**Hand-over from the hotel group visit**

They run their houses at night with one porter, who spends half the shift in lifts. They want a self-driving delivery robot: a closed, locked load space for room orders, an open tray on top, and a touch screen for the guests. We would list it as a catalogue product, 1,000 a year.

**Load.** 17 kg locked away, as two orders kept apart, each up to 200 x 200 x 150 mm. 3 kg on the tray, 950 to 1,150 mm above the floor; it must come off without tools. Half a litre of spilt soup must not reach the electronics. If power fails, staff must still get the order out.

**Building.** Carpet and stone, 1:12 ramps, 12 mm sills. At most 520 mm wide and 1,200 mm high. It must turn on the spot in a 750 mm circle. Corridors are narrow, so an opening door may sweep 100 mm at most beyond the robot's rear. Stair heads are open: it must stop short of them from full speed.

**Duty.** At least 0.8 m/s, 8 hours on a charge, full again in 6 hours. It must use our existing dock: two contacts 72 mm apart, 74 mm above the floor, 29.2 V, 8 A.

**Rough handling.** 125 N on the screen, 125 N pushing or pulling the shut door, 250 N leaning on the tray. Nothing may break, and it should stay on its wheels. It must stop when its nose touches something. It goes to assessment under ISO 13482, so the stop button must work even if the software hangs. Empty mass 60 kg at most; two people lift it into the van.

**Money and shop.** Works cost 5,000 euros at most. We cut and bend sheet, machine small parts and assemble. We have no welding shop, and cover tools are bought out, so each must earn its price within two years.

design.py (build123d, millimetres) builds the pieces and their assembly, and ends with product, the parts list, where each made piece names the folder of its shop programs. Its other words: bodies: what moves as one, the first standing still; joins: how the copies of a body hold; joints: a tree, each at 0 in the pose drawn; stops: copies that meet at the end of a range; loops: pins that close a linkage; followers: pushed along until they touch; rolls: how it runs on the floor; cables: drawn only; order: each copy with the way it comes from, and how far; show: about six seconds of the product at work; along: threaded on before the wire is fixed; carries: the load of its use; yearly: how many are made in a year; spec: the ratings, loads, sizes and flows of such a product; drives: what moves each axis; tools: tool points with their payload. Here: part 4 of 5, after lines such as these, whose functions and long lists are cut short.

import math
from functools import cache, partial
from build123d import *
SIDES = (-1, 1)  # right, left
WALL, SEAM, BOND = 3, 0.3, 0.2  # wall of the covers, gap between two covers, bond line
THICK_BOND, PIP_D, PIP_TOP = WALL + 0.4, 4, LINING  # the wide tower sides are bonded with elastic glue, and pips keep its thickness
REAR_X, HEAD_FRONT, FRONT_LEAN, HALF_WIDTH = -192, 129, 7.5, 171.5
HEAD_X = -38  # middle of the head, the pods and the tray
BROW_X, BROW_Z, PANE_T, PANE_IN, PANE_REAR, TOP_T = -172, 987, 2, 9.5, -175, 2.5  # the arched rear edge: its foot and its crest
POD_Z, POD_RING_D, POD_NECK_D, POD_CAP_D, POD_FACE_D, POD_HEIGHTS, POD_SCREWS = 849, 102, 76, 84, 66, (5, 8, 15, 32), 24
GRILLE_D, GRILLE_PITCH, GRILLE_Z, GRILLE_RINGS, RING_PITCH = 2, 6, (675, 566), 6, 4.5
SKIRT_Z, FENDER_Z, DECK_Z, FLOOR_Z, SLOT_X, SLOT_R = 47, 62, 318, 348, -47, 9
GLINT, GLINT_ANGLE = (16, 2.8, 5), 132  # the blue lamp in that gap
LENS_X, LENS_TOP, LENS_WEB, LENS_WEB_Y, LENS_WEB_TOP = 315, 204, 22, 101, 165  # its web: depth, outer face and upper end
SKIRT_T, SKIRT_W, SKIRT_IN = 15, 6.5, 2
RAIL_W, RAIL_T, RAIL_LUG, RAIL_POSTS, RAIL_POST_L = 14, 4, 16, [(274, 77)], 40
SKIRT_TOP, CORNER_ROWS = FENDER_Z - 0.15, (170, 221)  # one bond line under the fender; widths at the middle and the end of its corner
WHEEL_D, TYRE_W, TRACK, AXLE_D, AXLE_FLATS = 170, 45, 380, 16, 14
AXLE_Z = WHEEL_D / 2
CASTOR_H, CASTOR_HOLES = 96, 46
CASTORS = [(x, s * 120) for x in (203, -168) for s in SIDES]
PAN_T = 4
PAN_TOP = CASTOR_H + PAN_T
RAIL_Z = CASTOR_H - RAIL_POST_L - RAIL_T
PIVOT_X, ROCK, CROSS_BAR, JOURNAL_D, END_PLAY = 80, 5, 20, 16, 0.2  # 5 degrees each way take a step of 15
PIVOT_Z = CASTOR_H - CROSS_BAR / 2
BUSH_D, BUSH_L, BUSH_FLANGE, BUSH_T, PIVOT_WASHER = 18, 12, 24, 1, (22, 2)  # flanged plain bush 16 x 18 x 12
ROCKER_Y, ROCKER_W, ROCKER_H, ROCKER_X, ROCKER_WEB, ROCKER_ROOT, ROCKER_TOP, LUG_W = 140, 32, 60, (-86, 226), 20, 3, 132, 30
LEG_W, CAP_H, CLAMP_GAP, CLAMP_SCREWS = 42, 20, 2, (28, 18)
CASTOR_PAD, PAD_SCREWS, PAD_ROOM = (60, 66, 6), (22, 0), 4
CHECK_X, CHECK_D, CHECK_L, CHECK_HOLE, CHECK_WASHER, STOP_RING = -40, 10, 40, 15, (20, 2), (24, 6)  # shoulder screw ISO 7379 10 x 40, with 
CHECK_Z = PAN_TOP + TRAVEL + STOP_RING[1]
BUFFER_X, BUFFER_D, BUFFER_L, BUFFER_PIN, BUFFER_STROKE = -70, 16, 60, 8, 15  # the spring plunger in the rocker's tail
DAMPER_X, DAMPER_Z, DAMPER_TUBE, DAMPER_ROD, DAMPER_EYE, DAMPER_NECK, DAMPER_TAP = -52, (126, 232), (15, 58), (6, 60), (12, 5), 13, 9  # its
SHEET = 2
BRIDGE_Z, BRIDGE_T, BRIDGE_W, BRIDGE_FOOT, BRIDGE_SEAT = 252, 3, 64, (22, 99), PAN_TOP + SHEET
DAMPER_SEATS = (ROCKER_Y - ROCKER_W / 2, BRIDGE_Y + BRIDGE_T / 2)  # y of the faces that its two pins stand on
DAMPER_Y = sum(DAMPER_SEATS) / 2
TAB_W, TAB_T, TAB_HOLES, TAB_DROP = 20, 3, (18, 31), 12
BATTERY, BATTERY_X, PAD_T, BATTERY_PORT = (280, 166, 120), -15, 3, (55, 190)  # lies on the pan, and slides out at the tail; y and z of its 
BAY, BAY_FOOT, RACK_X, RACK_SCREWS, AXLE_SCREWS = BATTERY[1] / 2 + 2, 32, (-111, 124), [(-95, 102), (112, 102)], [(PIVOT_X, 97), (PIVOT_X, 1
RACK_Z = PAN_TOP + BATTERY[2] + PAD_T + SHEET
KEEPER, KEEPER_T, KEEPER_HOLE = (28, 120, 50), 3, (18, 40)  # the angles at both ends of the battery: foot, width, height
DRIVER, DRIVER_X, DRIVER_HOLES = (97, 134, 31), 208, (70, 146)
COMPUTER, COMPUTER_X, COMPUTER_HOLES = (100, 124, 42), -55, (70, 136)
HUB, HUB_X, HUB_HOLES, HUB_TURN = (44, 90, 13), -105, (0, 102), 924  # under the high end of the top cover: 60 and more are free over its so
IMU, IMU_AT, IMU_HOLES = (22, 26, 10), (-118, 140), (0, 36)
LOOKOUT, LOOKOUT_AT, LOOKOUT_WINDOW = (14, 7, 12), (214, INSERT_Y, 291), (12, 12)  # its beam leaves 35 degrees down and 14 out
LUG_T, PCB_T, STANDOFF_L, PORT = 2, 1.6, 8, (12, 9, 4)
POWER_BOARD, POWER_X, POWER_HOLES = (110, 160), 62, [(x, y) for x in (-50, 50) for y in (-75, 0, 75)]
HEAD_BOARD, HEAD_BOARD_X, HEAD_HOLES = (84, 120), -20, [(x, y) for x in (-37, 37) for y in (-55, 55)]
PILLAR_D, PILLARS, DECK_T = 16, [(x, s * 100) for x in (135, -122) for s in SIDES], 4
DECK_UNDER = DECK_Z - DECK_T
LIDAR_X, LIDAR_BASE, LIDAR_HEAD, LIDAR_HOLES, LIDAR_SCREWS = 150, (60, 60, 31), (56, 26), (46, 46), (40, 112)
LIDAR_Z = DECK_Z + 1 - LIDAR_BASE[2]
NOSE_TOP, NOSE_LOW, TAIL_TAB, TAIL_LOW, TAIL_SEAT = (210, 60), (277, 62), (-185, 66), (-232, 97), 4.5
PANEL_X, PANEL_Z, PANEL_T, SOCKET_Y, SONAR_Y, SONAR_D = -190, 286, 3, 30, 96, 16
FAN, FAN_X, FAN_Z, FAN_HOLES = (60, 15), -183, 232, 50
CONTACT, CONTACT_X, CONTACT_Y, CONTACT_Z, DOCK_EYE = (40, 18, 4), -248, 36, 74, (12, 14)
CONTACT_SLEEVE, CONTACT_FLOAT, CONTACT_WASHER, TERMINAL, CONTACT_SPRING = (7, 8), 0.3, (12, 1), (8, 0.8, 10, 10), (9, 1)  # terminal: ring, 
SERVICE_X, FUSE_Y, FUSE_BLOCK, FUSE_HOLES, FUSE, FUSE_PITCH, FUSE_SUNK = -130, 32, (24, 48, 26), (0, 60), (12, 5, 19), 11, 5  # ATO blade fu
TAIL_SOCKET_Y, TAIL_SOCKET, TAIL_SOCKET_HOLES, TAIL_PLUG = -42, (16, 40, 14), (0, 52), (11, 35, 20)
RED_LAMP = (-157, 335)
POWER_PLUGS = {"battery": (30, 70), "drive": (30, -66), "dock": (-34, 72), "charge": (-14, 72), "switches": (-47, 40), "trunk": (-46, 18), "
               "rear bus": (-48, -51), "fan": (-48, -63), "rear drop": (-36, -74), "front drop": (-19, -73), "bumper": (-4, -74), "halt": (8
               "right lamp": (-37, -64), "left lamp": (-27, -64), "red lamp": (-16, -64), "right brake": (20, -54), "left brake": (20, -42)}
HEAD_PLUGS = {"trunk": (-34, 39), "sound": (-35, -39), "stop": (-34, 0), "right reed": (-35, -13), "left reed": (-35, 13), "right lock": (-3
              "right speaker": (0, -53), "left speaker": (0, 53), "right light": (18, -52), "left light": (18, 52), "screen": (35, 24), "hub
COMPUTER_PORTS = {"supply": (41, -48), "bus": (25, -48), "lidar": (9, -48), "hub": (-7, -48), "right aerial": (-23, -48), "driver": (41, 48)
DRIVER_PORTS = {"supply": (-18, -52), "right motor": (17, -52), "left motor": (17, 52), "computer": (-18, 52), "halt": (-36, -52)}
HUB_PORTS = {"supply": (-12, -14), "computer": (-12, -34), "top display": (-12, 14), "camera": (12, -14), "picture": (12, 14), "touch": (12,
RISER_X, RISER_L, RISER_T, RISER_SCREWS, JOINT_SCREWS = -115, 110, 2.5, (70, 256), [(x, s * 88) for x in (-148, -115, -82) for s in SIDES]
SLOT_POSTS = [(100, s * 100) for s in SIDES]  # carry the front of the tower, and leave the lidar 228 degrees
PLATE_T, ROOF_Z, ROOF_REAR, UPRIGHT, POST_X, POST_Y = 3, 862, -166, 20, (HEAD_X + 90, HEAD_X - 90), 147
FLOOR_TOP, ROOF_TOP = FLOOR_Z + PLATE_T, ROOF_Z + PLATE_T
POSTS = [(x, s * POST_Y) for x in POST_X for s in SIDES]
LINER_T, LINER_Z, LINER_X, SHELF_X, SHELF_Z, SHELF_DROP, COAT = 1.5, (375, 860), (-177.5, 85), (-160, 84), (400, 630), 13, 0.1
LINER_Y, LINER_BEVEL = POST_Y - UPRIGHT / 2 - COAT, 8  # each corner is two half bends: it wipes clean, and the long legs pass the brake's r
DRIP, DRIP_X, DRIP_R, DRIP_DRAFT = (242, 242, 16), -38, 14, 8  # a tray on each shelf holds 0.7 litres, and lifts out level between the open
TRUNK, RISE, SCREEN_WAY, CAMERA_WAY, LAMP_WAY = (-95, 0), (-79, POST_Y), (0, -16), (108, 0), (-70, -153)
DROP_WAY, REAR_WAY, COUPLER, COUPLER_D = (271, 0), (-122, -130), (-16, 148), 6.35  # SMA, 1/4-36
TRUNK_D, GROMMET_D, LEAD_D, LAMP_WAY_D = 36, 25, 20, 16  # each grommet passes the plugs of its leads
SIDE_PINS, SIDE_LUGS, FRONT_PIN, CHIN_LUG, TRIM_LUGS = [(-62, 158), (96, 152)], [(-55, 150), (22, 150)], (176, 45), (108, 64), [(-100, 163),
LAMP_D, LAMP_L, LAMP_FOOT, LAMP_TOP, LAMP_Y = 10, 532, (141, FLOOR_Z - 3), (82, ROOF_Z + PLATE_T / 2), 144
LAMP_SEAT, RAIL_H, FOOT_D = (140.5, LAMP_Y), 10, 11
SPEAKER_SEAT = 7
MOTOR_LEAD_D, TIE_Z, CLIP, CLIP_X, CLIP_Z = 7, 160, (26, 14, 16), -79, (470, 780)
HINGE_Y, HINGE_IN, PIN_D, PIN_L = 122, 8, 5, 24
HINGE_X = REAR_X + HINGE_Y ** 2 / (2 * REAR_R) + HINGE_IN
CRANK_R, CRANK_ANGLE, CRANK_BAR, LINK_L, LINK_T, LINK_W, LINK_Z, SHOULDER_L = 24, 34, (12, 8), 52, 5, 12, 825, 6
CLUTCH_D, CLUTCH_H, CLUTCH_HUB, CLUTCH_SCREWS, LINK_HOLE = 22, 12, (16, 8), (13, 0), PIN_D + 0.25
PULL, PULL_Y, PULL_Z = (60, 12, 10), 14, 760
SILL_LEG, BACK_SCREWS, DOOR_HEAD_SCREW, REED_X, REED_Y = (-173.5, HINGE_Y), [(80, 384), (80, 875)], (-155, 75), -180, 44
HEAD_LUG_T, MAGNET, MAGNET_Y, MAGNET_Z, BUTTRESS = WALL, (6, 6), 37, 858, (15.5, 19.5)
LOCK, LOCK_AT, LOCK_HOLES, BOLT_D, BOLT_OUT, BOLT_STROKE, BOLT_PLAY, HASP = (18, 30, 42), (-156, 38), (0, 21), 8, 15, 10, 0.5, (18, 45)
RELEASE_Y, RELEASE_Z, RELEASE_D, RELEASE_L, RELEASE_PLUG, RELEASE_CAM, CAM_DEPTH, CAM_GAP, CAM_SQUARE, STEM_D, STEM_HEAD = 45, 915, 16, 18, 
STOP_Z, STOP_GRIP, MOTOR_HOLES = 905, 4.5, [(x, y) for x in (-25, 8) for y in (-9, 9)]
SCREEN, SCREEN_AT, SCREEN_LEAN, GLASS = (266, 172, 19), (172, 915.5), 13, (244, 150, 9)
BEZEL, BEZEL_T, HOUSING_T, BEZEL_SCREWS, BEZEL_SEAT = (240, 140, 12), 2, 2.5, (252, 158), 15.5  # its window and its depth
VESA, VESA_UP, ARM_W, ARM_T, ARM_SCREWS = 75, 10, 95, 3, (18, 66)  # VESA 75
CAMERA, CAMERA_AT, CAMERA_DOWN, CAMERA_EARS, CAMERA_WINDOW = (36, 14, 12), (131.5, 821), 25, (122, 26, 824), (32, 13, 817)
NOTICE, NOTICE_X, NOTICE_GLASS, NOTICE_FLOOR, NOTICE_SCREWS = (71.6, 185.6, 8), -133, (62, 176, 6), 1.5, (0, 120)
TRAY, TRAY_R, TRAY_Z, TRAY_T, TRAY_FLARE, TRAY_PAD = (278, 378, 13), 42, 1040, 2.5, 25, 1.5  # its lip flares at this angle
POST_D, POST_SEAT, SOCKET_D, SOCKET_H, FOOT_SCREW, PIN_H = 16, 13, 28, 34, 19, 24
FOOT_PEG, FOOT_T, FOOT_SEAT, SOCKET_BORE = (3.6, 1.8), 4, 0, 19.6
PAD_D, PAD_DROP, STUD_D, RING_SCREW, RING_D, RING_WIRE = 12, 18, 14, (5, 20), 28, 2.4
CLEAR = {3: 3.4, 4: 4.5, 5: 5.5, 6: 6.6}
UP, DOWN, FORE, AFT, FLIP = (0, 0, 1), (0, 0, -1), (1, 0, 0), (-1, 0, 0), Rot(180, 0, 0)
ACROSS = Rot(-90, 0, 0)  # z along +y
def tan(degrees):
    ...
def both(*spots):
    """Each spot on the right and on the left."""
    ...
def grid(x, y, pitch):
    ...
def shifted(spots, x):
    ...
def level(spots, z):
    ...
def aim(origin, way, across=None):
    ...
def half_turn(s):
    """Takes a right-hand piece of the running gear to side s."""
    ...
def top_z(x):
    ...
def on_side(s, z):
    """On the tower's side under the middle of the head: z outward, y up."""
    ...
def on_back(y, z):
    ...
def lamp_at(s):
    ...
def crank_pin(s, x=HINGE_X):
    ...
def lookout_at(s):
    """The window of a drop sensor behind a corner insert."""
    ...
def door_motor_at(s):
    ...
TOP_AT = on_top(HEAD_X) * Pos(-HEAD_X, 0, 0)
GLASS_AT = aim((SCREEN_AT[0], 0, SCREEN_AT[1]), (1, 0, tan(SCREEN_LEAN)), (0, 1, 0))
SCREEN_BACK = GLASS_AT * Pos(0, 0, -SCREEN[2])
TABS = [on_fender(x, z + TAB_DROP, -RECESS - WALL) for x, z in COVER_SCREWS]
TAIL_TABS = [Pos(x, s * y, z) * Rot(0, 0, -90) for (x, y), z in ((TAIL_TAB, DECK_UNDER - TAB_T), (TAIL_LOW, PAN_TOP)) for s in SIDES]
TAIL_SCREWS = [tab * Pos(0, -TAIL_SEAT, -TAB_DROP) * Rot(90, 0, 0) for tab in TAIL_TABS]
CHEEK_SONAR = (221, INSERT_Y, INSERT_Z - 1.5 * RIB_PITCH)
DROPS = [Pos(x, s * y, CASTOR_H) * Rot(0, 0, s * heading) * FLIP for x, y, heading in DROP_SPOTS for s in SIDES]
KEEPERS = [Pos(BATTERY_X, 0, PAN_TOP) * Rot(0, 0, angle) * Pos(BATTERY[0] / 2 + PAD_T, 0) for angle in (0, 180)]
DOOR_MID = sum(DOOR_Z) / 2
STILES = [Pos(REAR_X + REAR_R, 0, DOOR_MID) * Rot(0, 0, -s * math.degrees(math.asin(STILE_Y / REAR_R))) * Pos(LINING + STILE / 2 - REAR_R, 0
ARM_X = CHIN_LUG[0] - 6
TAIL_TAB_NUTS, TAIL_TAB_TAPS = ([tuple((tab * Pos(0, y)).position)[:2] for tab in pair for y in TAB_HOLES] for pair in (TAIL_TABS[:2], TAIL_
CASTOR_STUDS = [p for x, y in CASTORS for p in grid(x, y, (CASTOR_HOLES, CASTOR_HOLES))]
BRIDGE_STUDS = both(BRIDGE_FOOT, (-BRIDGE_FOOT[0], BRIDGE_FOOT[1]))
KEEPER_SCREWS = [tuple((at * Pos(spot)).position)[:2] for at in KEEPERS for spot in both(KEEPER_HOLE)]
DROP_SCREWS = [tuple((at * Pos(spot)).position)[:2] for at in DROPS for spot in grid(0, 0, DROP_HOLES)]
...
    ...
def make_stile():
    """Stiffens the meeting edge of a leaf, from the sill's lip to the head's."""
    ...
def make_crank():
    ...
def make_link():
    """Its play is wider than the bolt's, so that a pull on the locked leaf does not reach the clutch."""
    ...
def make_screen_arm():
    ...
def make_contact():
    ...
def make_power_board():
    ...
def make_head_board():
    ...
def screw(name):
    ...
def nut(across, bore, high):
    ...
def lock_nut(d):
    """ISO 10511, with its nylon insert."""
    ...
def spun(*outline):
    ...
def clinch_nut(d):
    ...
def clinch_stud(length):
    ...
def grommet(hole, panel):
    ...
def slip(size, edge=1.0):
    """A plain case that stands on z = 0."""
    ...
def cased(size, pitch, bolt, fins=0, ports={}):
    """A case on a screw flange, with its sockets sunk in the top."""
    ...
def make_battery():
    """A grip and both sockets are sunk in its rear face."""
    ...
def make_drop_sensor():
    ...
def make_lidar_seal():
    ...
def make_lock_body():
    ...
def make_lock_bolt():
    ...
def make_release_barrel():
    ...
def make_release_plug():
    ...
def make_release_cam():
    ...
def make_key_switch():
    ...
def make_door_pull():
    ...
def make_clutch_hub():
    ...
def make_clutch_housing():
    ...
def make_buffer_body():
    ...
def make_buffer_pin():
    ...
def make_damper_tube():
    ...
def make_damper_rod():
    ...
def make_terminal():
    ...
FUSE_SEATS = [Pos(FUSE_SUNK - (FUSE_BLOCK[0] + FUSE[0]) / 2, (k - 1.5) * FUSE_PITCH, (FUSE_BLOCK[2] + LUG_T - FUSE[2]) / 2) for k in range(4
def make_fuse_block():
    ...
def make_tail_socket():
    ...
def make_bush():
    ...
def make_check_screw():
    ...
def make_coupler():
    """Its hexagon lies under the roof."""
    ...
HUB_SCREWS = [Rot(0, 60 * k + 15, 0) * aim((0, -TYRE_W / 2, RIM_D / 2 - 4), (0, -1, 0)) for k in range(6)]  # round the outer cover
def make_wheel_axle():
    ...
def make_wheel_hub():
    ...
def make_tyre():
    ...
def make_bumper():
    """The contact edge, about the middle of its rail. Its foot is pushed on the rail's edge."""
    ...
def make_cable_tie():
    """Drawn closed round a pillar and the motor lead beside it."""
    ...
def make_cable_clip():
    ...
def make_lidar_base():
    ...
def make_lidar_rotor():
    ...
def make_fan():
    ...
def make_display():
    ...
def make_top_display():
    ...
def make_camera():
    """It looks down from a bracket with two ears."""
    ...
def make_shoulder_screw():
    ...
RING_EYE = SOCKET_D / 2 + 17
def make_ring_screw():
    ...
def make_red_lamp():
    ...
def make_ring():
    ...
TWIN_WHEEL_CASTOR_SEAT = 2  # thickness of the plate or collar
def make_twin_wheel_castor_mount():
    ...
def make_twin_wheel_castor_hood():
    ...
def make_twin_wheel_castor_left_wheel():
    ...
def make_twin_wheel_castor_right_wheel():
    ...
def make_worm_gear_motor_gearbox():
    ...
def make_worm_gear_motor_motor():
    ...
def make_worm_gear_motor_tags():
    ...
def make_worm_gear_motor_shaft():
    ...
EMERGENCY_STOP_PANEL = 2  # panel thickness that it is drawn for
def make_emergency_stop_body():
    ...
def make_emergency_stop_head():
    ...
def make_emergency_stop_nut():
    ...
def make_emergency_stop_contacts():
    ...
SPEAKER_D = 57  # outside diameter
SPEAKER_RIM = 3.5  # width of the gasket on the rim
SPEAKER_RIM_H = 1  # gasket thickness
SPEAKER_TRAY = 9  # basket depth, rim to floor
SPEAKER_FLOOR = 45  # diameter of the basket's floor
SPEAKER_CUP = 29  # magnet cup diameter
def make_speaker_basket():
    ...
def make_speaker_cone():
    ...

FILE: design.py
def make_speaker_gasket():
    with BuildPart() as gasket:
        Cylinder(SPEAKER_D / 2, SPEAKER_RIM_H, align=(Align.CENTER, Align.CENTER, Align.MAX))
        Cylinder(SPEAKER_D / 2 - SPEAKER_RIM, SPEAKER_RIM_H, align=(Align.CENTER, Align.CENTER, Align.MAX), mode=Mode.SUBTRACT)
    return gasket.part


def make_speaker_terminals():
    wide = (SPEAKER_FLOOR - SPEAKER_CUP) / 2 - 0.6
    with BuildPart() as terminals:
        with Locations((0, -(SPEAKER_FLOOR + SPEAKER_CUP) / 4, -SPEAKER_TRAY - 0.5)):
            Box(SPEAKER_CUP * 0.38, wide, 0.6, align=(Align.CENTER, Align.CENTER, Align.MAX))
        with Locations((-SPEAKER_CUP * 0.1, -(SPEAKER_FLOOR + SPEAKER_CUP) / 4, -SPEAKER_TRAY - 1.1), (SPEAKER_CUP * 0.1, -(SPEAKER_FLOOR + SPEAKER_CUP) / 4, -SPEAKER_TRAY - 1.1)):
            Cylinder(min(wide, SPEAKER_CUP * 0.2) * 0.4, 0.2, align=(Align.CENTER, Align.CENTER, Align.MAX))  # solder
    return terminals.part


# ======== Every piece: how it is made or bought, and where its copies stand
SILVER, BLACK, GRAPHITE, PALE, OPAL = "#b9c0c9 paint", "#17181c paint", "#25272d paint", "#e4eaef paint", "#fbfdff plastic"
ALU, SHEET_ALU, STEEL, STAINLESS, NYLON = "aluminium 6061-T6", "aluminium 5052-H32", "mild steel S235", "stainless steel 304", "PA6-GF30"
RAW, JET, GLOSS = "grey plastic", "#17181c plastic", "#0c0c18 plastic"
HERE = [Location()]
PIECES, SHAPES, PLACES = {}, {}, {}


def enter(name, entry, shape, places):
    PIECES[name], SHAPES[name], PLACES[name] = entry, shape, [p if isinstance(p, Location) else Pos(p) for p in places]


def made(name, shape, material, finish, places=HERE, **more):
    enter(name, {"folder": shape.__name__.removeprefix("make_"), "material": material, "finish": finish, **more}, shape, places)


def bought(name, sold_as, shape, material, finish, grams, places, **more):
    enter(name, {"bought": sold_as, "material": material, "finish": finish, "grams": grams, **more}, shape, places)


def standard(name, sold_as, places, shape=None):
    enter(name, {"bought": sold_as}, shape or (lambda: screw(sold_as)), places)


def thread(d, pitch, start, end, male=False):
    return {"male": male, "d": d, "pitch": pitch, "from": list(start), "to": list(end)}


def from_below(spots, z):
    return [Pos(x, y, z) * FLIP for x, y in spots]


def each_side(*places):
    return [half_turn(s) * place for s in SIDES for place in places]


def on_sides(z, out=0):
    return [on_side(s, z) * Pos(0, 0, out) for s in SIDES]


CRANKS = [Pos(HINGE_X + LINK_L, s * HINGE_Y, LINK_Z + SHOULDER_L) * Rot(0, 0, -s * CRANK_ANGLE) for s in SIDES]
SOCKETS = [Pos(x, y, top_z(x)) for x, y in POSTS]
PINS = [aim((x, y, top_z(x) + PIN_H), (0, y, 0), FORE) for x, y in POSTS]
CONTACTS = [aim((CONTACT_X, s * CONTACT_Y, CONTACT_Z), AFT, (0, 1, 0)) for s in SIDES]
PANEL = [aim((PANEL_X, k * SOCKET_Y, PANEL_Z), AFT) for k in (-1, 0, 1)]
FAN_AT, STOP_AT = aim((FAN_X, 0, FAN_Z), FORE, (0, 1, 0)), aim((REAR_X, 0, STOP_Z), AFT, (0, 1, 0))  # the contact blocks take their wires from above and below
WHEEL_AT = Pos(0, -TRACK / 2, AXLE_Z)
CAP_Z = AXLE_Z - CLAMP_GAP / 2
POWER_Z, HEAD_BOARD_Z = RACK_Z - SHEET + STANDOFF_L, ROOF_Z + STANDOFF_L
BLUE_LAMP = (281, LENS_WEB_Y - BOND, 118)
ALL_TABS = each_side(*TABS) + TAIL_TABS
ROCKERS = [Pos(0, s * ROCKER_Y) for s in SIDES]
PIVOTS = [aim((PIVOT_X, s * CROSS_END, PIVOT_Z), (0, s, 0)) for s in SIDES]
CHECKS = from_below(both((CHECK_X, ROCKER_Y)), CHECK_Z)
BUFFERS = level(both((BUFFER_X, ROCKER_Y)), PAN_TOP + BUFFER_STROKE)
DAMPER_PINS = [aim((DAMPER_X, s * y, z), (0, s * way, 0)) * Pos(0, 0, SHOULDER_L) for y, z, way in zip(DAMPER_SEATS, DAMPER_Z, SIDES) for s in SIDES]
CLUTCHES = [at * Pos(0, 0, CRANK_BAR[1]) for at in CRANKS]
RELEASES = [aim(at.position, Plane(at).z_dir, UP) * Rot(0, 0, -90 * s) for s, (at, d) in zip(SIDES, BACK_HOLES[-2:])]
FUSES_AT, TAIL_SOCKET_AT = from_below([(SERVICE_X, FUSE_Y), (SERVICE_X, TAIL_SOCKET_Y)], DECK_UNDER)

# Every screw in a metal thread, the clutches' set screws, the shoulder screws and the spring plungers too, has a thread-locking patch.

# Covers
made("Right side", make_side_right, "ABS", SILVER)
made("Left side", make_side_left, "ABS", SILVER)
made("Front", make_front, "ABS", SILVER)
made("Back", make_back, "ABS", SILVER)
made("Door leaf", make_leaf, "ABS", SILVER, [Pos(0, 0, DOOR_MID) * FLIP, Pos(0, 0, DOOR_MID)])
made("Right light strip", make_strip_right, "acrylic", OPAL)
made("Left light strip", make_strip_left, "acrylic", OPAL)
made("Right strip backing", make_backing_right, "acrylic", "clear")
made("Left strip backing", make_backing_left, "acrylic", "clear")
for name, shape in (("Right strip tape", make_tape_right), ("Left strip tape", lambda: left_hand(make_tape_right()))):
    bought(name, "clear acrylic foam tape 25 x 1, double-sided, 480 long", shape, "foam", "clear", 11, HERE)
made("Top cover", make_top, "ABS", GRAPHITE)
made("Top pane", make_top_pane, "acrylic", GLOSS, [TOP_AT])
made("Collar", make_collar, "acrylic", OPAL)
made("Chin", make_chin, "ABS", JET)
made("Pod ring", make_pod_ring, "ABS", SILVER, on_sides(POD_Z))
made("Pod neck", make_pod_neck, "ABS", JET, on_sides(POD_Z))
made("Pod cap", make_pod_cap, "ABS", SILVER, on_sides(POD_Z))
made("Waist trim", make_waist_trim, "ABS", GRAPHITE)
made("Right base side", make_base_side_right, "ABS", GRAPHITE)
made("Left base side", make_base_side_left, "ABS", GRAPHITE)
made("Right insert", make_insert_right, "ABS", JET)
made("Left insert", make_insert_left, "ABS", JET)
made("Nose", make_nose, "ABS", GRAPHITE)
made("Tail", make_tail, "ABS", GRAPHITE)
made("Right fender", make_fender_right, "ABS", SILVER)
made("Left fender", make_fender_left, "ABS", SILVER)
made("Wheel cover", make_wheel_cover, "ABS", PALE, each_side(Location()))
made("Skirt", make_skirt_right, "ABS", "black plastic", [Location(), Pos(0, 0, 2 * SKIRT_TOP - SKIRT_T) * FLIP])
made("Right lens", make_lens_right, "acrylic", "#62c8ff plastic")
made("Left lens", make_lens_left, "acrylic", "#62c8ff plastic")
made("Right foot rail", make_foot_rail_right, "ABS", RAW)
made("Left foot rail", make_foot_rail_left, "ABS", RAW)
made("Front rail", make_front_rail, "ABS", RAW)
made("Right head rail", make_head_rail_right, "ABS", RAW)
made("Left head rail", make_head_rail_left, "ABS", RAW)
made("Speaker ring", make_speaker_ring, "ABS", RAW, on_sides(GRILLE_Z[0]))
standard("Cover screw", "ISO7380 M4x12", each_side(*COVER_SEATS))
PIECES["Cover screw"]["finish"] = "zinc steel"
standard("Shell screw", "TAPPING 3.5x13", level(DECK_COVER_SCREWS, DECK_Z) + from_below(both(NOSE_LOW), CASTOR_H))
standard("Tail screw", "ISO7380 M4x10", TAIL_SCREWS)
standard("Trim screw", "ISO7380 M4x8", from_below(both(*TRIM_LUGS), FLOOR_Z - WALL))
standard("Lug screw", "ISO7380 M4x8", level(both(*SIDE_LUGS, CHIN_LUG), ROOF_TOP + WALL))
standard("Camera screw", "TAPPING 3.5x13", [aim(spot, AFT) for spot in both(CAMERA_EARS)])
standard("Back screw", "TAPPING 2.9x13", [place for place, d in BACK_HOLES[:4]])
standard("Pod screw", "TAPPING 3.5x22", [at * Pos(x, y) * FLIP for at in on_sides(POD_Z, -THICK_BOND - 0.1) for x, y in POD_SPOTS])

# Screen and tray
made("Screen housing", make_screen_housing, "ABS", JET, [GLASS_AT])
made("Screen bezel", make_screen_bezel, "ABS", JET, [GLASS_AT])
made("Screen arm", make_screen_arm, STEEL, BLACK)
made("Top display frame", make_notice_frame, "ABS", JET, [NOTICE_AT])
made("Tray", make_tray, "melamine", "teak", [(HEAD_X, 0, TRAY_Z)])  # hot-pressed laminate, faced with a wood decor
made("Front post", make_front_post, STAINLESS, "chrome", [p * Pos(0, 0, POST_SEAT) for p in SOCKETS[:2]])
made("Rear post", make_rear_post, STAINLESS, "chrome", [p * Pos(0, 0, POST_SEAT) for p in SOCKETS[2:]])
made("Socket", make_socket, NYLON, JET, SOCKETS)
STUD_ENDS = [thread(6, 1, (0, 0, -STUD_RELIEF[1]), (0, 0, -STUD_THREAD), True)]
made("Front stud", make_front_stud, ALU, "aluminium", level(POSTS[:2], ROOF_TOP), threads=STUD_ENDS)
made("Rear stud", make_rear_stud, ALU, "aluminium", level(POSTS[2:], ROOF_TOP), threads=STUD_ENDS)
bought("Touch screen", "touch display module 11 inch, 12 V 6 W, mini HDMI and USB, VESA 75", make_display, "glass", "#7391c4 plastic", 620, [GLASS_AT * Pos(0, 0, -BEZEL_T)],
       threads=[thread(4, 0.7, (x, y, -GLASS[2]), (x, y, 6 - GLASS[2])) for x, y in grid(0, VESA_UP, (VESA, VESA))])
bought("Top display", "bar display module 7 inch, 5 V 2 W, picture and supply by USB", make_top_display, "glass", "#b9bcc6 plastic", 95, [NOTICE_AT * Pos(0, 0, NOTICE_FLOOR)],
       threads=[thread(3, 0.5, (x, y, 0), (x, y, 5)) for x, y in grid(0, 0, NOTICE_SCREWS)])
bought("Ring screw", "thumb screw M5 x 20 with folding ring", make_ring_screw, "stainless steel", "blackened steel", 12, PINS,
       threads=[thread(5, 0.8, (0, 0, SOCKET_D / 2 - 1), (0, 0, SOCKET_D / 2 - RING_SCREW[1]), True)])
bought("Pull ring", "thumb screw M5 x 20 with folding ring", make_ring, "stainless steel", "chrome", 3, [Pos(0, 0, (RING_WIRE - RING_D) / 2 - 0.1) * p * Pos(0, 0, RING_EYE) for p in PINS])
standard("Display screw", "ISO7380 M4x16", [SCREEN_BACK * Pos(x, y, -ARM_T) * FLIP for x, y in grid(0, VESA_UP, (VESA, VESA))])
standard("Arm screw", "ISO7380 M4x8", level(grid(ARM_X, 0, ARM_SCREWS), ROOF_TOP + ARM_T))
standard("Bezel screw", "TAPPING 3.5x13", [GLASS_AT * at for at in from_below(BEZEL_SPOTS, -BEZEL_SEAT)])
standard("Top display screw", "ISO7380 M3x10", [NOTICE_AT * at for at in from_below(grid(0, 0, NOTICE_SCREWS), -PANE_T - TOP_T)])
standard("Foot screw", "TAPPING 3.5x19", [at * Pos(FOOT_SCREW, 0, FOOT_SEAT) for at in SOCKETS])
standard("Socket screw", "ISO4762 M5x35", [at * Pos(0, 0, POST_SEAT - 6) for at in SOCKETS])
standard("Tray screw", "ISO10642 M5x12", level(POSTS, TRAY_Z + TRAY_SEAT))

# Chassis and running gear
made("Pan", make_pan, STEEL, BLACK)
made("Rack", make_rack, SHEET_ALU, "aluminium")
made("Battery keeper", make_keeper, STEEL, BLACK, KEEPERS)
made("Cross axle", make_cross_axle, STAINLESS, "stainless steel", [Pos(PIVOT_X, 0, PIVOT_Z) * ACROSS])
made("Rocker", make_rocker, ALU, "aluminium", ROCKERS)
made("Axle cap", make_axle_cap, ALU, "aluminium", level(both((0, ROCKER_Y)), CAP_Z))
made("Castor pad", make_castor_pad, STEEL, BLACK, [Pos(x, y, CASTOR_H) * half_turn(s) for s, (x, y) in zip(SIDES, CASTORS)])
made("Fender bridge", make_bridge, STEEL, BLACK, each_side(Location()))
made("Cover tab", make_tab, STEEL, BLACK, ALL_TABS)
made("Pillar", make_pillar, ALU, "aluminium", level(PILLARS, PAN_TOP))
made("Deck", make_deck, SHEET_ALU, BLACK)
made("Lidar bracket", make_lidar_bracket, SHEET_ALU, "aluminium")
made("Bumper rail", make_bumper_rail, STEEL, BLACK, [(0, 0, RAIL_Z)])
bought("Bumper post", "hexagon standoff M5 x 40, female-female, 8 across flats, steel", lambda: nut(8, 5, RAIL_POST_L), "steel", "blackened steel", 12, level(both(*RAIL_POSTS), RAIL_Z + RAIL_T),
       threads=[thread(5, 0.8, (0, 0, 0), (0, 0, RAIL_POST_L))])
standard("Bumper screw", "ISO7380 M5x12", level(both(*RAIL_POSTS), PAN_TOP) + from_below(both(*RAIL_POSTS), RAIL_Z))
HUB_MOTOR = "brushless hub motor 170 x 45, 24 V 150 W, 5 N m, with Hall sensors, 4096-count encoder and spring-applied brake 24 V 10 W, 4 N m"
bought("Wheel stator", HUB_MOTOR, make_wheel_axle, "steel", "steel", 1900, each_side(WHEEL_AT))
bought("Wheel rotor", HUB_MOTOR, make_wheel_hub, "aluminium", BLACK, 1100, each_side(WHEEL_AT),
       threads=[thread(3, 0.5, at.position, (at * Pos(0, 0, -10)).position) for at in HUB_SCREWS])
standard("Wheel screw", "ISO7380 M3x8", each_side(*[WHEEL_AT * at for at in HUB_SCREWS]))
bought("Tyre", HUB_MOTOR, make_tyre, "rubber", "black rubber", 400, each_side(WHEEL_AT))
CASTOR = "twin-wheel castor 75, plate 60 x 60, 75 kg"
CASTORS_AT = [Pos(x, y, CASTOR_H) * Rot(0, 0, 180) for x, y in CASTORS]
bought("Castor plate", CASTOR, make_twin_wheel_castor_mount, "zinc steel", "zinc steel", 116.1, CASTORS_AT)
bought("Castor hood", CASTOR, make_twin_wheel_castor_hood, "pa6", "black plastic", 66.6, CASTORS_AT)
bought("Castor right wheel", CASTOR, make_twin_wheel_castor_left_wheel, "pa6", "black plastic", 50.8, CASTORS_AT)
bought("Castor left wheel", CASTOR, make_twin_wheel_castor_right_wheel, "pa6", "black plastic", 50.8, CASTORS_AT)
bought("Rocker bush", "flanged plain bush 16 x 18 x 12, flange 24, plastic", make_bush, "filled pa6 with solid lubricant", "dark grey plastic", 1.22,
       [at * aim((PIVOT_X, k * ROCKER_W / 2, PIVOT_Z), (0, k, 0)) for at in ROCKERS for k in SIDES])
bought("Pivot washer", "large washer DIN 440 6.6 x 22 x 2", lambda: tube(PIVOT_WASHER[0], CLEAR[6], PIVOT_WASHER[1]), "zinc steel", "zinc steel", 5.4, PIVOTS)
standard("Pivot screw", "ISO7380 M6x16", [at * Pos(0, 0, PIVOT_WASHER[1]) for at in PIVOTS])
bought("Check screw", "shoulder screw 10 x 40, M8, ISO 7379, 12.9", make_check_screw, "alloy steel 12.9", "blackened steel", 38.9, CHECKS, threads=[thread(8, 1.25, (0, 0, -2.8), (0, 0, -13), True)])
standard("Check washer", "ISO7089 M10", [at * Pos(0, 0, CHECK_L - CHECK_WASHER[1]) for at in CHECKS], lambda: tube(CHECK_WASHER[0], 10.5, CHECK_WASHER[1]))
bought("Stop ring", "rubber washer 9.7 x 24 x 6", lambda: tube(STOP_RING[0], CHECK_D - 0.3, STOP_RING[1]), "rubber", "black rubber", 3,
       [at * Pos(0, 0, z) for at in CHECKS for z in (0, CHECK_L - CHECK_WASHER[1] - STOP_RING[1])])
BUFFER = "long-stroke spring plunger M16 x 60, stroke 15, 10 to 40 N, with thread lock"
bought("Plunger body", BUFFER, make_buffer_body, "steel", "blackened steel", 62, BUFFERS, threads=[thread(BUFFER_D, 2, (0, 0, 0), (0, 0, BUFFER_L), True)])
bought("Plunger pin", BUFFER, make_buffer_pin, "hardened steel", "steel", 12, BUFFERS)
DAMPER = "hydraulic damper 15 x 6, stroke 30, eyes 5, without free travel, 1 N s/mm out and 5 in, relief valve at 300 N both ways, 350 N at most"
bought("Damper tube", DAMPER, make_damper_tube, "steel", "blackened steel", 55, from_below(both((DAMPER_X, DAMPER_Y)), DAMPER_Z[1]))
bought("Damper rod", DAMPER, make_damper_rod, "steel", "chrome", 18, level(both((DAMPER_X, DAMPER_Y)), DAMPER_Z[0]))
SHOULDER_THREAD = [thread(4, 0.7, (0, 0, -SHOULDER_L), (0, 0, -SHOULDER_L - 7), True)]
bought("Damper screw", "shoulder screw 5 x 6, M4", make_shoulder_screw, "steel", "blackened steel", 3, DAMPER_PINS, threads=SHOULDER_THREAD)
standard("Castor stud", "STUD M5x15", from_below(CASTOR_STUDS[:8], SEAT_Z) + from_below(CASTOR_STUDS[8:], PAN_TOP), lambda: clinch_stud(15))
standard("Castor nut", "ISO7040 M5", from_below(CASTOR_STUDS, CASTOR_H - TWIN_WHEEL_CASTOR_SEAT), lambda: lock_nut(5))
standard("Pad screw", "ISO4762 M6x35", level(both(*grid(CASTORS[0][0], ROCKER_Y, PAD_SCREWS)), ROCKER_TOP))
standard("Rack screw", "ISO7380 M4x6", level(both(*RACK_SCREWS), PAN_TOP + SHEET))
standard("Cross axle screw", "ISO7380 M6x16", level(both(*AXLE_SCREWS), PAN_TOP + SHEET))
standard("Pan screw", "ISO7380 M6x16", from_below(PILLARS, CASTOR_H))

standard("Clamp screw", "ISO4762 M6x35", from_below(both(*grid(0, ROCKER_Y, CLAMP_SCREWS)), CAP_Z - CAP_H))
standard("Bridge stud", "STUD M5x18", level(BRIDGE_STUDS, CASTOR_H), lambda: clinch_stud(18))  # flush under the pan, where the motor lead passes
standard("Bridge lock nut", "ISO7040 M5", level(BRIDGE_STUDS, BRIDGE_SEAT + BRIDGE_T), lambda: lock_nut(5))
standard("Keeper screw", "ISO7380 M5x10", level(KEEPER_SCREWS, PAN_TOP + KEEPER_T))
standard("Pan nut", "CLINCH M5", from_below(KEEPER_SCREWS, CASTOR_H), lambda: clinch_nut(5))
standard("Bridge nut", "CLINCH M4", from_below(BRIDGE_NUTS, BRIDGE_Z), lambda: clinch_nut(4))
standard("Tab screw", "ISO7380 M4x8", [at * Pos(0, y, TAB_T) for at in each_side(*TABS) + TAIL_TABS[2:] for y in TAB_HOLES])
standard("Tail tab screw", "ISO7380 M4x10", from_below(TAIL_TAB_NUTS, DECK_UNDER - TAB_T))
standard("Cover nut", "CLINCH M4", level(TAIL_TAB_NUTS + SERVICE_SCREWS, DECK_Z), lambda: clinch_nut(4))
standard("Tab nut", "CLINCH M4", [at * Pos(0, TAB_T, -TAB_DROP) * ACROSS for at in ALL_TABS], lambda: clinch_nut(4))
standard("Deck screw", "ISO7380 M6x16", level(PILLARS, DECK_Z))
standard("Deck nut", "CLINCH M6", from_below(grid(RISER_X, 0, RISER_SCREWS), DECK_UNDER), lambda: clinch_nut(6))

# Supply, controls, sensors and lamps
made("Power board", make_power_board, "FR4", "green", [(POWER_X, 0, POWER_Z)])
made("Head board", make_head_board, "FR4", "green", [(HEAD_BOARD_X, 0, HEAD_BOARD_Z)])
made("Dock contact", make_contact, "brass C260", "nickel", CONTACTS)
bought("Battery", "LiFePO4 battery pack 25.6 V 30 Ah with protection board, thermistor, charge gauge on RS485, 40 A fuse and XT60 socket", make_battery, "ABS", "#2a5db0 plastic", 7000, [(BATTERY_X, 0, PAN_TOP)])
bought("Battery pad", "felt pad 180 x 100 x 3, self-adhesive", lambda: slip((180, 100, PAD_T)), "felt", "grey felt", 10, [(BATTERY_X, 0, PAN_TOP + BATTERY[2])])
bought("Keeper pad", "foam pad 30 x 100 x 4, self-adhesive", lambda: slip((30, 100, PAD_T)), "foam", "black foam", 2, [at * aim((0, 0, KEEPER[2] - 18), AFT, UP) for at in KEEPERS])
bought("Motor driver", "two-channel hub servo driver 24 V 2 x 15 A, CAN, with stop input", lambda: cased(DRIVER, DRIVER_HOLES, 4, 11, DRIVER_PORTS), "aluminium", BLACK, 430, [(DRIVER_X, 0, PAN_TOP)])
bought("Computer", "fanless computer 24 V 25 W with Wi-Fi, LTE, CAN, RS485, USB, USB-C with DisplayPort and 2 x 1 W audio", lambda: cased(COMPUTER, COMPUTER_HOLES, 4, 12, COMPUTER_PORTS), "aluminium", GRAPHITE, 780,
       [(COMPUTER_X, 0, RACK_Z)])
bought("USB hub", "USB-C hub 12 V 1 W with HDMI and three USB 3 ports", lambda: cased(HUB, HUB_HOLES, 4, ports=HUB_PORTS), "aluminium", GRAPHITE, 90, [(HUB_X, 0, ROOF_TOP)])
bought("Inertial sensor", "inertial sensor module 5 V, USB", lambda: cased(IMU, IMU_HOLES, 3), "aluminium", "red paint", 20, [(*IMU_AT, PAN_TOP)])
bought("Drop sensor", "infrared time-of-flight drop sensor 5 V, slanted window, switching output", make_drop_sensor, "ABS", "black plastic", 8, DROPS)
bought("Far drop sensor", "infrared time-of-flight drop sensor 5 V, range 1.2 m, 50 Hz, slanted beam, switching output", lambda: slip(LOOKOUT), "ABS", "black plastic", 3, [lookout_at(s) * FLIP for s in SIDES])
bought("Dock receiver", "infrared dock receiver 12 mm, 5 V, RS485", lambda: spun((0, -DOCK_EYE[1]), (DOCK_EYE[0] / 2, -DOCK_EYE[1]), (DOCK_EYE[0] / 2, 0), (0, 0)), "PC", "#1c1420 plastic", 4,
       [aim((CONTACT_X - 1, 0, CONTACT_Z), AFT)])
bought("Bumper strip", "pressure-sensitive safety edge 16 x 15 with clamping foot for a 4 mm rail, 197 long, 8k2 end resistor", make_bumper, "rubber EPDM", "black rubber", 36,
       [(0, 0, RAIL_Z + RAIL_T / 2)])
TAIL_CONNECTOR = "keyed and latched connector, 16 poles, 9 A each, socket with screw flange"
bought("Fuse block", "ATO blade fuse block, 4 separate circuits, 32 V 30 A, a spring clip for each blade", make_fuse_block, "PBT", "black plastic", 45, [FUSES_AT])
bought("Fuse", "ATO blade fuse 32 V, one each of 5, 15, 7.5 and 30 A", lambda: slip(FUSE, 0.5), "pa66", "#2f9e55 plastic", 1.5, [FUSES_AT * at for at in FUSE_SEATS])
bought("Tail socket", TAIL_CONNECTOR, make_tail_socket, "pa66", "white plastic", 12, [TAIL_SOCKET_AT])
bought("Tail plug", TAIL_CONNECTOR, lambda: slip(TAIL_PLUG), "pa66", "white plastic", 9, [TAIL_SOCKET_AT * Pos(0, 0, TAIL_SOCKET[2] - PORT[2])])
standard("Service screw", "ISO7380 M4x8", from_below(SERVICE_SCREWS, DECK_UNDER - LUG_T))
LIDAR = "2D lidar 25 m, class 1, 5 V 2 W, with its brushless motor"
bought("Lidar base", LIDAR, make_lidar_base, "ABS", "black plastic", 130, [(LIDAR_X, 0, LIDAR_Z)], threads=[thread(3, 0.5, (x, y, 0), (x, y, 8)) for x, y in grid(0, 0, LIDAR_HOLES)])
bought("Lidar rotor", LIDAR, make_lidar_rotor, "PC", "#1c1420 plastic", 55, [(LIDAR_X, 0, LIDAR_Z + LIDAR_BASE[2])])
bought("Lidar seal", "closed-cell foam tape 4 x 1.5, self-adhesive", make_lidar_seal, "foam", "black foam", 0.3, [(LIDAR_X, 0, DECK_UNDER)])
bought("Ultrasonic sensor", "ultrasonic range sensor 16 mm, 5 V, RS485", lambda: spun((0, -18), (SONAR_D / 2, -18), (SONAR_D / 2, 0), (0, 0)), "ABS", "black plastic", 9,
       [aim((CHEEK_SONAR[0] + 4, s * CHEEK_SONAR[1], CHEEK_SONAR[2]), FORE) for s in SIDES] + [aim((-186, s * SONAR_Y, PANEL_Z), AFT) for s in SIDES])
bought("Depth camera", "time-of-flight depth camera 5 V 1.5 W, USB, on a 25 degree bracket", make_camera, "aluminium", "#101018 plastic", 20, HERE)
bought("Fan", "axial fan 60 x 60 x 15, 12 V 1.5 W, 28 m3/h", make_fan, "PBT", "black plastic", 35, [FAN_AT])
bought("Charge socket", "circular socket GX16, 2 poles, 7 A", lambda: spun((0, -16), (8, -16), (8, 0), (9.5, 0), (9.5, 2), (8, 2), (8, 7), (6, 7), (6, 1), (0, 1)), "zinc alloy", "nickel", 10, PANEL[:1], threads=[thread(16, 1, (0, 0, 0), (0, 0, -12), True)])
bought("Socket nut", "circular socket GX16, 2 poles, 7 A", lambda: nut(19, 16, 3), "brass", "nickel", 3, [PANEL[0] * Pos(0, 0, -PANEL_T - 3)], threads=[thread(16, 1, (0, 0, 0), (0, 0, 3))])
SWITCH, KEY_SWITCH = "latching push switch 19 mm, 24 V 5 A", "key switch 19 mm, 24 V 2 A, 1 NO, key free only when off"
SWITCH_THREAD, SWITCH_NUT_THREAD = [thread(19, 1, (0, 0, 0), (0, 0, -14), True)], [thread(19, 1, (0, 0, 0), (0, 0, 3))]
bought("Brake release switch", KEY_SWITCH, make_key_switch, "zinc alloy", "chrome", 32, [PANEL[1]], threads=SWITCH_THREAD)
bought("Power switch", SWITCH, lambda: spun((0, -28), (9.5, -28), (9.5, 0), (11, 0), (10.5, 1.8), (7.5, 1.8), (7.5, 1), (0, 1)), "stainless steel", "steel", 20, [PANEL[2]], threads=SWITCH_THREAD)
for name, sold_as, at in (("Key switch nut", KEY_SWITCH, PANEL[1]), ("Switch nut", SWITCH, PANEL[2])):
    bought(name, sold_as, lambda: nut(22, 19, 3), "brass", "nickel", 3, [at * Pos(0, 0, -PANEL_T - 3)], threads=SWITCH_NUT_THREAD)
STOP = "emergency stop button 22 mm, 40 mm head, twist release, 2 NC"
bought("Stop button body", STOP, make_emergency_stop_body, "pa6", "black plastic", 14, [STOP_AT], threads=[thread(22, 1.5, (0, 0, -13), (0, 0, -0.5), True)])
bought("Stop button head", STOP, make_emergency_stop_head, "pa6", "red plastic", 14, [STOP_AT])
bought("Stop button nut", STOP, make_emergency_stop_nut, "pa6", "grey plastic", 4, [STOP_AT * Pos(0, 0, EMERGENCY_STOP_PANEL - STOP_GRIP)], threads=[thread(22, 1.5, (0, 0, -8), (0, 0, -2))])
bought("Stop button seal", "rubber washer 22 x 29 x 2", lambda: tube(29, 22.1, 2), "rubber", "black rubber", 1, [STOP_AT * Pos(0, 0, -STOP_GRIP)])
bought("Stop button contacts", STOP, make_emergency_stop_contacts, "pa6", "grey plastic", 28, [STOP_AT])
SPEAKER, SPEAKERS_AT = "small loudspeaker 57 x 17, 4 ohm, 1 W", on_sides(GRILLE_Z[0], -SPEAKER_SEAT)
bought("Speaker basket", SPEAKER, make_speaker_basket, "zinc steel", "zinc steel", 48.9, SPEAKERS_AT)
bought("Speaker cone", SPEAKER, make_speaker_cone, "paper or polyester film", "black", 0.65, SPEAKERS_AT, flexible=True)
bought("Speaker gasket", SPEAKER, make_speaker_gasket, "grey board", "grey", 0.5, SPEAKERS_AT)
bought("Speaker terminals", SPEAKER, make_speaker_terminals, "epoxy board with solder pads", "green", 0.13, SPEAKERS_AT)
bought("Aerial", "Wi-Fi and LTE disc aerial 34 x 5", lambda: spun((0, -5), (17, -5), (17, 0), (0, 0)), "ABS", "black plastic", 7, on_sides(POD_Z, POD_HEIGHTS[3] - WALL))
SMA = "SMA bulkhead coupler, jack to jack, 1/4-36"
bought("Aerial coupler", SMA, make_coupler, "brass", "brass", 4, level(both(COUPLER), ROOF_Z), threads=[thread(COUPLER_D, 0.7, (0, 0, 1), (0, 0, 14), True)])
bought("Coupler nut", SMA, lambda: nut(8, COUPLER_D, 2), "brass", "brass", 0.4, level(both(COUPLER), ROOF_TOP), threads=[thread(COUPLER_D, 0.7, (0, 0, 0), (0, 0, 2))])
bought("Light rod", "white LED rod 10 x 532, 12 V 5 W", lambda: spun((0, 0), (LAMP_D / 2, 0), (LAMP_D / 2, LAMP_L), (0, LAMP_L)), "PC", "white plastic", 45, [lamp_at(s) for s in SIDES])
bought("Blue lamp", "blue LED module 80 x 8, 12 V 1 W", lambda: slip((8, 80, 3)), "PC", "#62c8ff plastic", 4, [aim((x, y, z), (-abs(y) * tan(0.6), y, 0), (1, 0, tan(16))) for x, y, z in both(BLUE_LAMP)])
GLINTS = [aim(*[Vector(v.X, -s * v.Y, v.Z) for v in (at.origin, at.z_dir, at.x_dir)]) for s in SIDES for at in [Plane(glint_at())]]
bought("Wheel lamp", "blue LED light bar 16 x 2.8, 12 V 0.2 W, self-adhesive", lambda: slip(GLINT), "PC", "#62c8ff plastic", 1, GLINTS)
standard("Red lamp", "LED 5", [aim((SLOT_X - WALL - 2, *RED_LAMP), FORE)], make_red_lamp)
PIECES["Red lamp"]["finish"] = "red plastic"
for name, hole, panel, grams, places in (
        ("Pan grommet", LEAD_D, PAN_T, 2, level(PAN_WAYS, CASTOR_H)), ("Deck grommet", TRUNK_D, DECK_T, 4, [(*TRUNK, DECK_UNDER)]), ("Floor grommet", TRUNK_D, PLATE_T, 4, [(*TRUNK, FLOOR_Z)]),
        ("Roof grommet", GROMMET_D, PLATE_T, 3, level(both(RISE), ROOF_Z)), ("Lead grommet", LAMP_WAY_D, DECK_T, 1, [(*LAMP_WAY, DECK_UNDER)]), ("Camera grommet", LEAD_D, PLATE_T, 2, [(*CAMERA_WAY, ROOF_Z)]),
        ("Rod grommet", LAMP_WAY_D, PLATE_T, 1, level(both(LAMP_SEAT), FLOOR_Z)), ("Screen grommet", GROMMET_D, ARM_T, 3, [SCREEN_BACK * Pos(SCREEN_WAY) * FLIP])):
    bought(name, f"rubber grommet {hole} x {hole - 6}, panel {panel}", partial(grommet, hole, panel), "rubber", "black rubber", grams, places)
bought("Cable tie", "cable tie 3.6 x 140, nylon, 180 N", make_cable_tie, "pa66", "black plastic", 0.71, [Pos(x, y, TIE_Z) * half_turn(-s) for s, (x, y) in zip(SIDES, PILLARS)], flexible=True)
bought("Cable clip", "self-adhesive cable clip 26 x 14", make_cable_clip, "pa66", "grey plastic", 3, [aim((CLIP_X, s * LINER_Y, z), (0, s, 0), FORE) for s in SIDES for z in CLIP_Z])
standard("Unit screw", "ISO7380 M4x6", level(grid(DRIVER_X, 0, DRIVER_HOLES), PAN_TOP + LUG_T) + level(grid(COMPUTER_X, 0, COMPUTER_HOLES), RACK_Z + LUG_T))
standard("Hub screw", "ISO7380 M4x8", level(grid(HUB_X, 0, HUB_HOLES), ROOF_TOP + LUG_T))
standard("Sensor screw", "ISO7380 M3x5", level(grid(*IMU_AT, IMU_HOLES), PAN_TOP + LUG_T) + from_below(DROP_SCREWS, CASTOR_H - LUG_T))
standard("Rack nut", "CLINCH M4", from_below(grid(COMPUTER_X, 0, COMPUTER_HOLES), RACK_Z - SHEET), lambda: clinch_nut(4))
standard("Standoff", "STANDOFF M3x8", level(shifted(POWER_HOLES, POWER_X), POWER_Z - STANDOFF_L) + level(shifted(HEAD_HOLES, HEAD_BOARD_X), ROOF_Z), lambda: tube(4.2, 3, STANDOFF_L))
standard("Board screw", "ISO7380 M3x6", level(shifted(POWER_HOLES, POWER_X), POWER_Z + PCB_T) + level(shifted(HEAD_HOLES, HEAD_BOARD_X), HEAD_BOARD_Z + PCB_T))
standard("Lidar screw", "ISO7380 M3x8", from_below(grid(LIDAR_X, 0, LIDAR_HOLES), LIDAR_Z - SHEET))
standard("Bracket nut", "CLINCH M4", from_below(grid(LIDAR_X, 0, LIDAR_SCREWS), DECK_UNDER - SHEET), lambda: clinch_nut(4))
standard("Bracket screw", "ISO7380 M4x10", level(grid(LIDAR_X, 0, LIDAR_SCREWS), DECK_Z))
standard("Fan screw", "TAPPING 3.5x22", [FAN_AT * Pos(x, y, FAN[1]) for x, y in grid(0, 0, (FAN_HOLES, FAN_HOLES))])
# The screw clamps contact, sleeve, washer and terminal metal to metal. The sleeve is longer than the tail's wall, so the plastic bears none of that force.
standard("Contact screw", "ISO10642 M4x25", [at * Pos(0, 0, CONTACT[2]) for at in CONTACTS])
STACK = [[at * FLIP * Pos(0, 0, sum((CONTACT_SLEEVE[1], CONTACT_WASHER[1], TERMINAL[1], CONTACT_SPRING[1])[:k])) for at in CONTACTS] for k in range(5)]
bought("Contact sleeve", "spacer sleeve 4.3 x 7 x 8, tinned brass", lambda: tube(CONTACT_SLEEVE[0], 4.3, CONTACT_SLEEVE[1]), "brass", "tin", 1.6, STACK[0])
bought("Contact washer", "large washer ISO 7093 4.3 x 12 x 1, tinned brass", lambda: tube(CONTACT_WASHER[0], 4.3, CONTACT_WASHER[1]), "brass", "tin", 0.8, STACK[1])
bought("Contact terminal", "crimp ring terminal M4, 2.5 mm2, bent 90 degrees", make_terminal, "copper", "tin", 1.2, STACK[2])
bought("Contact spring washer", "conical spring washer DIN 6796 4.3 x 9 x 1", lambda: tube(CONTACT_SPRING[0], 4.3, CONTACT_SPRING[1]), "spring steel", "zinc steel", 0.4, STACK[3])
standard("Contact nut", "ISO10511 M4", STACK[4], lambda: lock_nut(4))

# Tower frame and door
made("Riser", make_riser, STEEL, BLACK)
made("Tower floor", make_floor, STEEL, BLACK)
made("Roof", make_roof, STEEL, BLACK)
made("Upright", make_upright, ALU, "aluminium", level(POSTS, FLOOR_TOP))
made("Liner", make_liner, SHEET_ALU, "white paint")
made("Shelf", make_shelf, STAINLESS, "stainless steel", [(0, 0, z) for z in SHELF_Z])
made("Drip tray", make_drip_tray, "ABS", "white plastic", [Pos(DRIP_X, 0, z + DRIP[2]) * FLIP for z in SHELF_Z])
made("Door sill", make_sill, NYLON, RAW)
made("Door head", make_door_head, NYLON, RAW)
made("Lower hinge arm", make_lower_arm, NYLON, RAW, [Pos(0, 0, ARM_MIDDLES[0]) * turn for turn in (FLIP, Location())])
made("Right upper arm", make_upper_arm_right, NYLON, RAW)
made("Left upper arm", make_upper_arm_left, NYLON, RAW)
made("Door stile", make_stile, "aluminium 6063-T6", "aluminium", STILES)
made("Door crank", make_crank, ALU, "aluminium", CRANKS)
made("Door link", make_link, "acetal (POM)", "white plastic", [(crank_pin(s)[0] + LINK_L / 2, crank_pin(s)[1], LINK_Z + (SHOULDER_L - LINK_T) / 2) for s in SIDES])
DOOR_MOTOR = "worm gear motor 12 V 10 rpm, 1 N m, 46 x 32, shaft 6 mm"
MOTORS_AT = [door_motor_at(s) for s in SIDES]
bought("Door gearbox", DOOR_MOTOR, make_worm_gear_motor_gearbox, "zinc alloy", "zinc alloy", 95, MOTORS_AT, threads=[thread(3, 0.5, (x, y, 0), (x, y, -5)) for x, y in MOTOR_HOLES])
bought("Door motor", DOOR_MOTOR, make_worm_gear_motor_motor, "nickel steel", "nickel", 52, MOTORS_AT)
bought("Door motor tags", DOOR_MOTOR, make_worm_gear_motor_tags, "brass", "brass", 0.22, MOTORS_AT)

bought("Door motor shaft", DOOR_MOTOR, make_worm_gear_motor_shaft, "steel", "steel", 8.6, [at * Pos(0, 0, ROOF_TOP - LINK_Z - SHOULDER_L) * Rot(0, 180, 0) for at in CRANKS])
CLUTCH = "friction slip clutch 22 x 20, bore 6, flange with 2 x M3, set to 0.8 N m both ways"
bought("Clutch hub", CLUTCH, make_clutch_hub, "steel", "steel", 16, CLUTCHES, threads=[thread(4, 0.7, *[(x, 0, CLUTCH_H + CLUTCH_HUB[1] / 2) for x in (-CLUTCH_HUB[0] / 2, -2.5)])])
bought("Clutch housing", CLUTCH, make_clutch_housing, "steel", "zinc steel", 24, CLUTCHES, threads=[thread(3, 0.5, (x, y, 0), (x, y, 6)) for x, y in grid(0, 0, CLUTCH_SCREWS)])
standard("Clutch screw", "ISO7380 M3x12", [at * Pos(x, y) * FLIP for at in CRANKS for x, y in grid(0, 0, CLUTCH_SCREWS)])
bought("Door pull", "self-adhesive finger pull 60 x 12 x 10", make_door_pull, "aluminium", "aluminium", 8,
       [aim(at.position, Plane(at).z_dir, (0, 0, s)) for s in SIDES for at in [on_back(s * PULL_Y, PULL_Z)]])
bought("Link screw", "shoulder screw 5 x 6, M4", make_shoulder_screw, "steel", "blackened steel", 3, [(*crank_pin(s), LINK_Z + SHOULDER_L) for s in SIDES] + from_below([crank_pin(s, HINGE_X + LINK_L) for s in SIDES], LINK_Z),
       threads=SHOULDER_THREAD)
DOOR_LOCK, LOCKS_AT = "solenoid bolt lock 12 V 4 W, bolt 8, stroke 10, locked by its spring, with release stem, 600 N across the bolt", level(both(LOCK_AT), ROOF_TOP)
bought("Lock body", DOOR_LOCK, make_lock_body, "zinc steel", "zinc steel", 95, LOCKS_AT, threads=[thread(3, 0.5, (x, y, 0), (x, y, 6)) for x, y in grid(0, 0, LOCK_HOLES)])
bought("Lock bolt", DOOR_LOCK, make_lock_bolt, "steel", "steel", 30, LOCKS_AT)
RELEASE = "cam lock 16 x 18, quarter turn, long spindle and short cam, keyed alike"
bought("Release barrel", RELEASE, make_release_barrel, "zinc alloy", "chrome", 15, RELEASES, threads=[thread(RELEASE_D, 1, (0, 0, 0), (0, 0, -14), True)])
bought("Release plug", RELEASE, make_release_plug, "zinc alloy", "chrome", 16, RELEASES, threads=[thread(3, 0.5, *[(0, 0, z - CAM_DEPTH - RELEASE_CAM[1]) for z in (0.2, 8)])])
CAMS = [at * Pos(0, 0, -CAM_DEPTH - RELEASE_CAM[1]) for at in RELEASES]
bought("Release cam", RELEASE, make_release_cam, "steel", "zinc steel", 3.5, CAMS)
standard("Release screw", "ISO7380 M3x6", [at * FLIP for at in CAMS])
bought("Release nut", RELEASE, lambda: nut(19, RELEASE_D, 3), "brass", "nickel", 3, [at * Pos(0, 0, -WALL - COAT - 0.05) * FLIP for at in RELEASES], threads=[thread(RELEASE_D, 1, (0, 0, 0), (0, 0, 3))])
standard("Lock screw", "ISO7380 M3x8", from_below(LOCK_SCREWS, ROOF_Z))
bought("Reed switch", "reed switch 23 x 14 x 6, normally open, 0.5 A", lambda: slip((6, 23, 14)), "ABS", "black plastic", 4, level(both((REED_X, REED_Y)), ROOF_Z + 2))
bought("Slot post", "hexagon standoff M6 x 30, female-female, 10 across flats, steel", lambda: nut(10, 6, FLOOR_Z - DECK_Z), "steel", "blackened steel", 15, level(SLOT_POSTS, DECK_Z),
       threads=[thread(6, 1, (0, 0, 0), (0, 0, FLOOR_Z - DECK_Z))])
standard("Slot post screw", "ISO7380 M6x12", from_below(SLOT_POSTS, DECK_UNDER) + level(SLOT_POSTS, FLOOR_TOP))
standard("Floor nut", "CLINCH M4", level(both(*TRIM_LUGS), FLOOR_TOP), lambda: clinch_nut(4))
standard("Roof nut", "CLINCH M4", from_below(ROOF_NUTS, ROOF_Z), lambda: clinch_nut(4))
standard("Door magnet", "MAGNET 6x6", level(both(MAGNET_AT), MAGNET_Z - MAGNET[1]), lambda: spun((0, 0), (MAGNET[0] / 2, 0), (MAGNET[0] / 2, MAGNET[1]), (0, MAGNET[1])))
standard("Hinge pin", "ISO2338 5x24", level(HINGES, SILL_Z - PIN_L / 2) + level(HINGES, ROOF_Z - PIN_L / 2), lambda: spun((0, 0), (2, 0), (2.5, 0.8), (2.5, PIN_L - 0.8), (2, PIN_L), (0, PIN_L)))
standard("Arm insert", "INSERT M4x8", [(*crank_pin(s), LINK_Z) for s in SIDES], lambda: spun((2, -8), (2.5, -8), (2.5, 0), (2, 0)))
standard("Crank screw", "ISO4026 M4x6", [at * aim((-8.5, 0, CLUTCH_H + CLUTCH_HUB[1] / 2), AFT) for at in CLUTCHES], lambda: spun((0, -6), (1.5, -6), (2, -5.5), (2, 0), (1, 0), (1, -2), (0, -2)))
standard("Motor screw", "ISO7380 M3x6", from_below(MOTOR_SCREWS, ROOF_Z))
standard("Door head screw", "ISO7380 M4x8", level(both(DOOR_HEAD_SCREW), ROOF_TOP + HEAD_LUG_T))
standard("Sill screw", "TAPPING 3.5x13", from_below(both(SILL_LEG), FLOOR_Z))
standard("Riser screw", "ISO7380 M6x12", level(grid(RISER_X, 0, RISER_SCREWS), DECK_Z + RISER_T))
standard("Riser nut", "CLINCH M6", from_below(JOINT_SCREWS, FLOOR_Z - RISER_T), lambda: clinch_nut(6))
standard("Joint screw", "ISO7380 M6x12", level(JOINT_SCREWS, FLOOR_TOP))
standard("Upright screw", "ISO7380 M6x16", from_below(POSTS, FLOOR_Z))
SHELF_FIXINGS = [aim((x, s * (POST_Y - UPRIGHT / 2), z - SHELF_DROP), (0, s, 0)) for z in SHELF_Z for s in SIDES for x in POST_X]
standard("Shelf screw", "ISO7380 M4x25", [at * Pos(0, 0, UPRIGHT) for at in SHELF_FIXINGS])
standard("Shelf nut", "CLINCH M4", [at * Pos(0, 0, -2 * (LINER_T + COAT)) * FLIP for at in SHELF_FIXINGS], lambda: clinch_nut(4))


def copies(name):
    shape = SHAPES[name]()
    return [place * shape for place in PLACES[name]]


# ======== Wiring
def lead(d, *corners, finish="black rubber", first="frame"):
    """A cable along straight runs, with bends of a little over three diameters. The first body carries it up to its second bend."""
    points = [Vector(p) for p in corners]
    ways = [(b - a).normalized() for a, b in zip(points, points[1:])]
    through = [(points[0], ways[0])]
    for corner, before, after in zip(points[1:], ways, ways[1:]):
        reach = 3.4 * d * tan(before.get_angle(after) / 2)
        through += [(corner - before * reach, before), (corner + after * reach, after)]
    through.append((points[-1], ways[-1]))
    return {"d": d, "finish": finish, "through": [["frame" if k > 3 else first, [round(v, 2) for v in p], [round(v, 3) for v in way]] for k, (p, way) in enumerate(through)]}


def twin(*corners, apart=1.1):
    """Both wires of a pair, side by side."""
    return [lead(1.2, *(Vector(p) + Vector(k, k, k) * apart for p in corners), finish=colour) for k, colour in zip(SIDES, ("black rubber", "red rubber"))]


def power(plug, z):
    """Straight up from a socket of the power board."""
    x, y = POWER_PLUGS[plug]
    return (POWER_X + x, y, POWER_Z + PCB_T), (POWER_X + x, y, z)


def head(plug, z):
    x, y = HEAD_PLUGS[plug]
    return (HEAD_BOARD_X + x, y, HEAD_BOARD_Z + PCB_T), (HEAD_BOARD_X + x, y, z)


def drop(x, y, z, to):
    return (x, y, z), (x, y, to)


def port(ports, x, top, plug, z):
    """Straight up from a socket of a bought unit."""
    return (x + ports[plug][0], ports[plug][1], top - PORT[2]), (x + ports[plug][0], ports[plug][1], z)
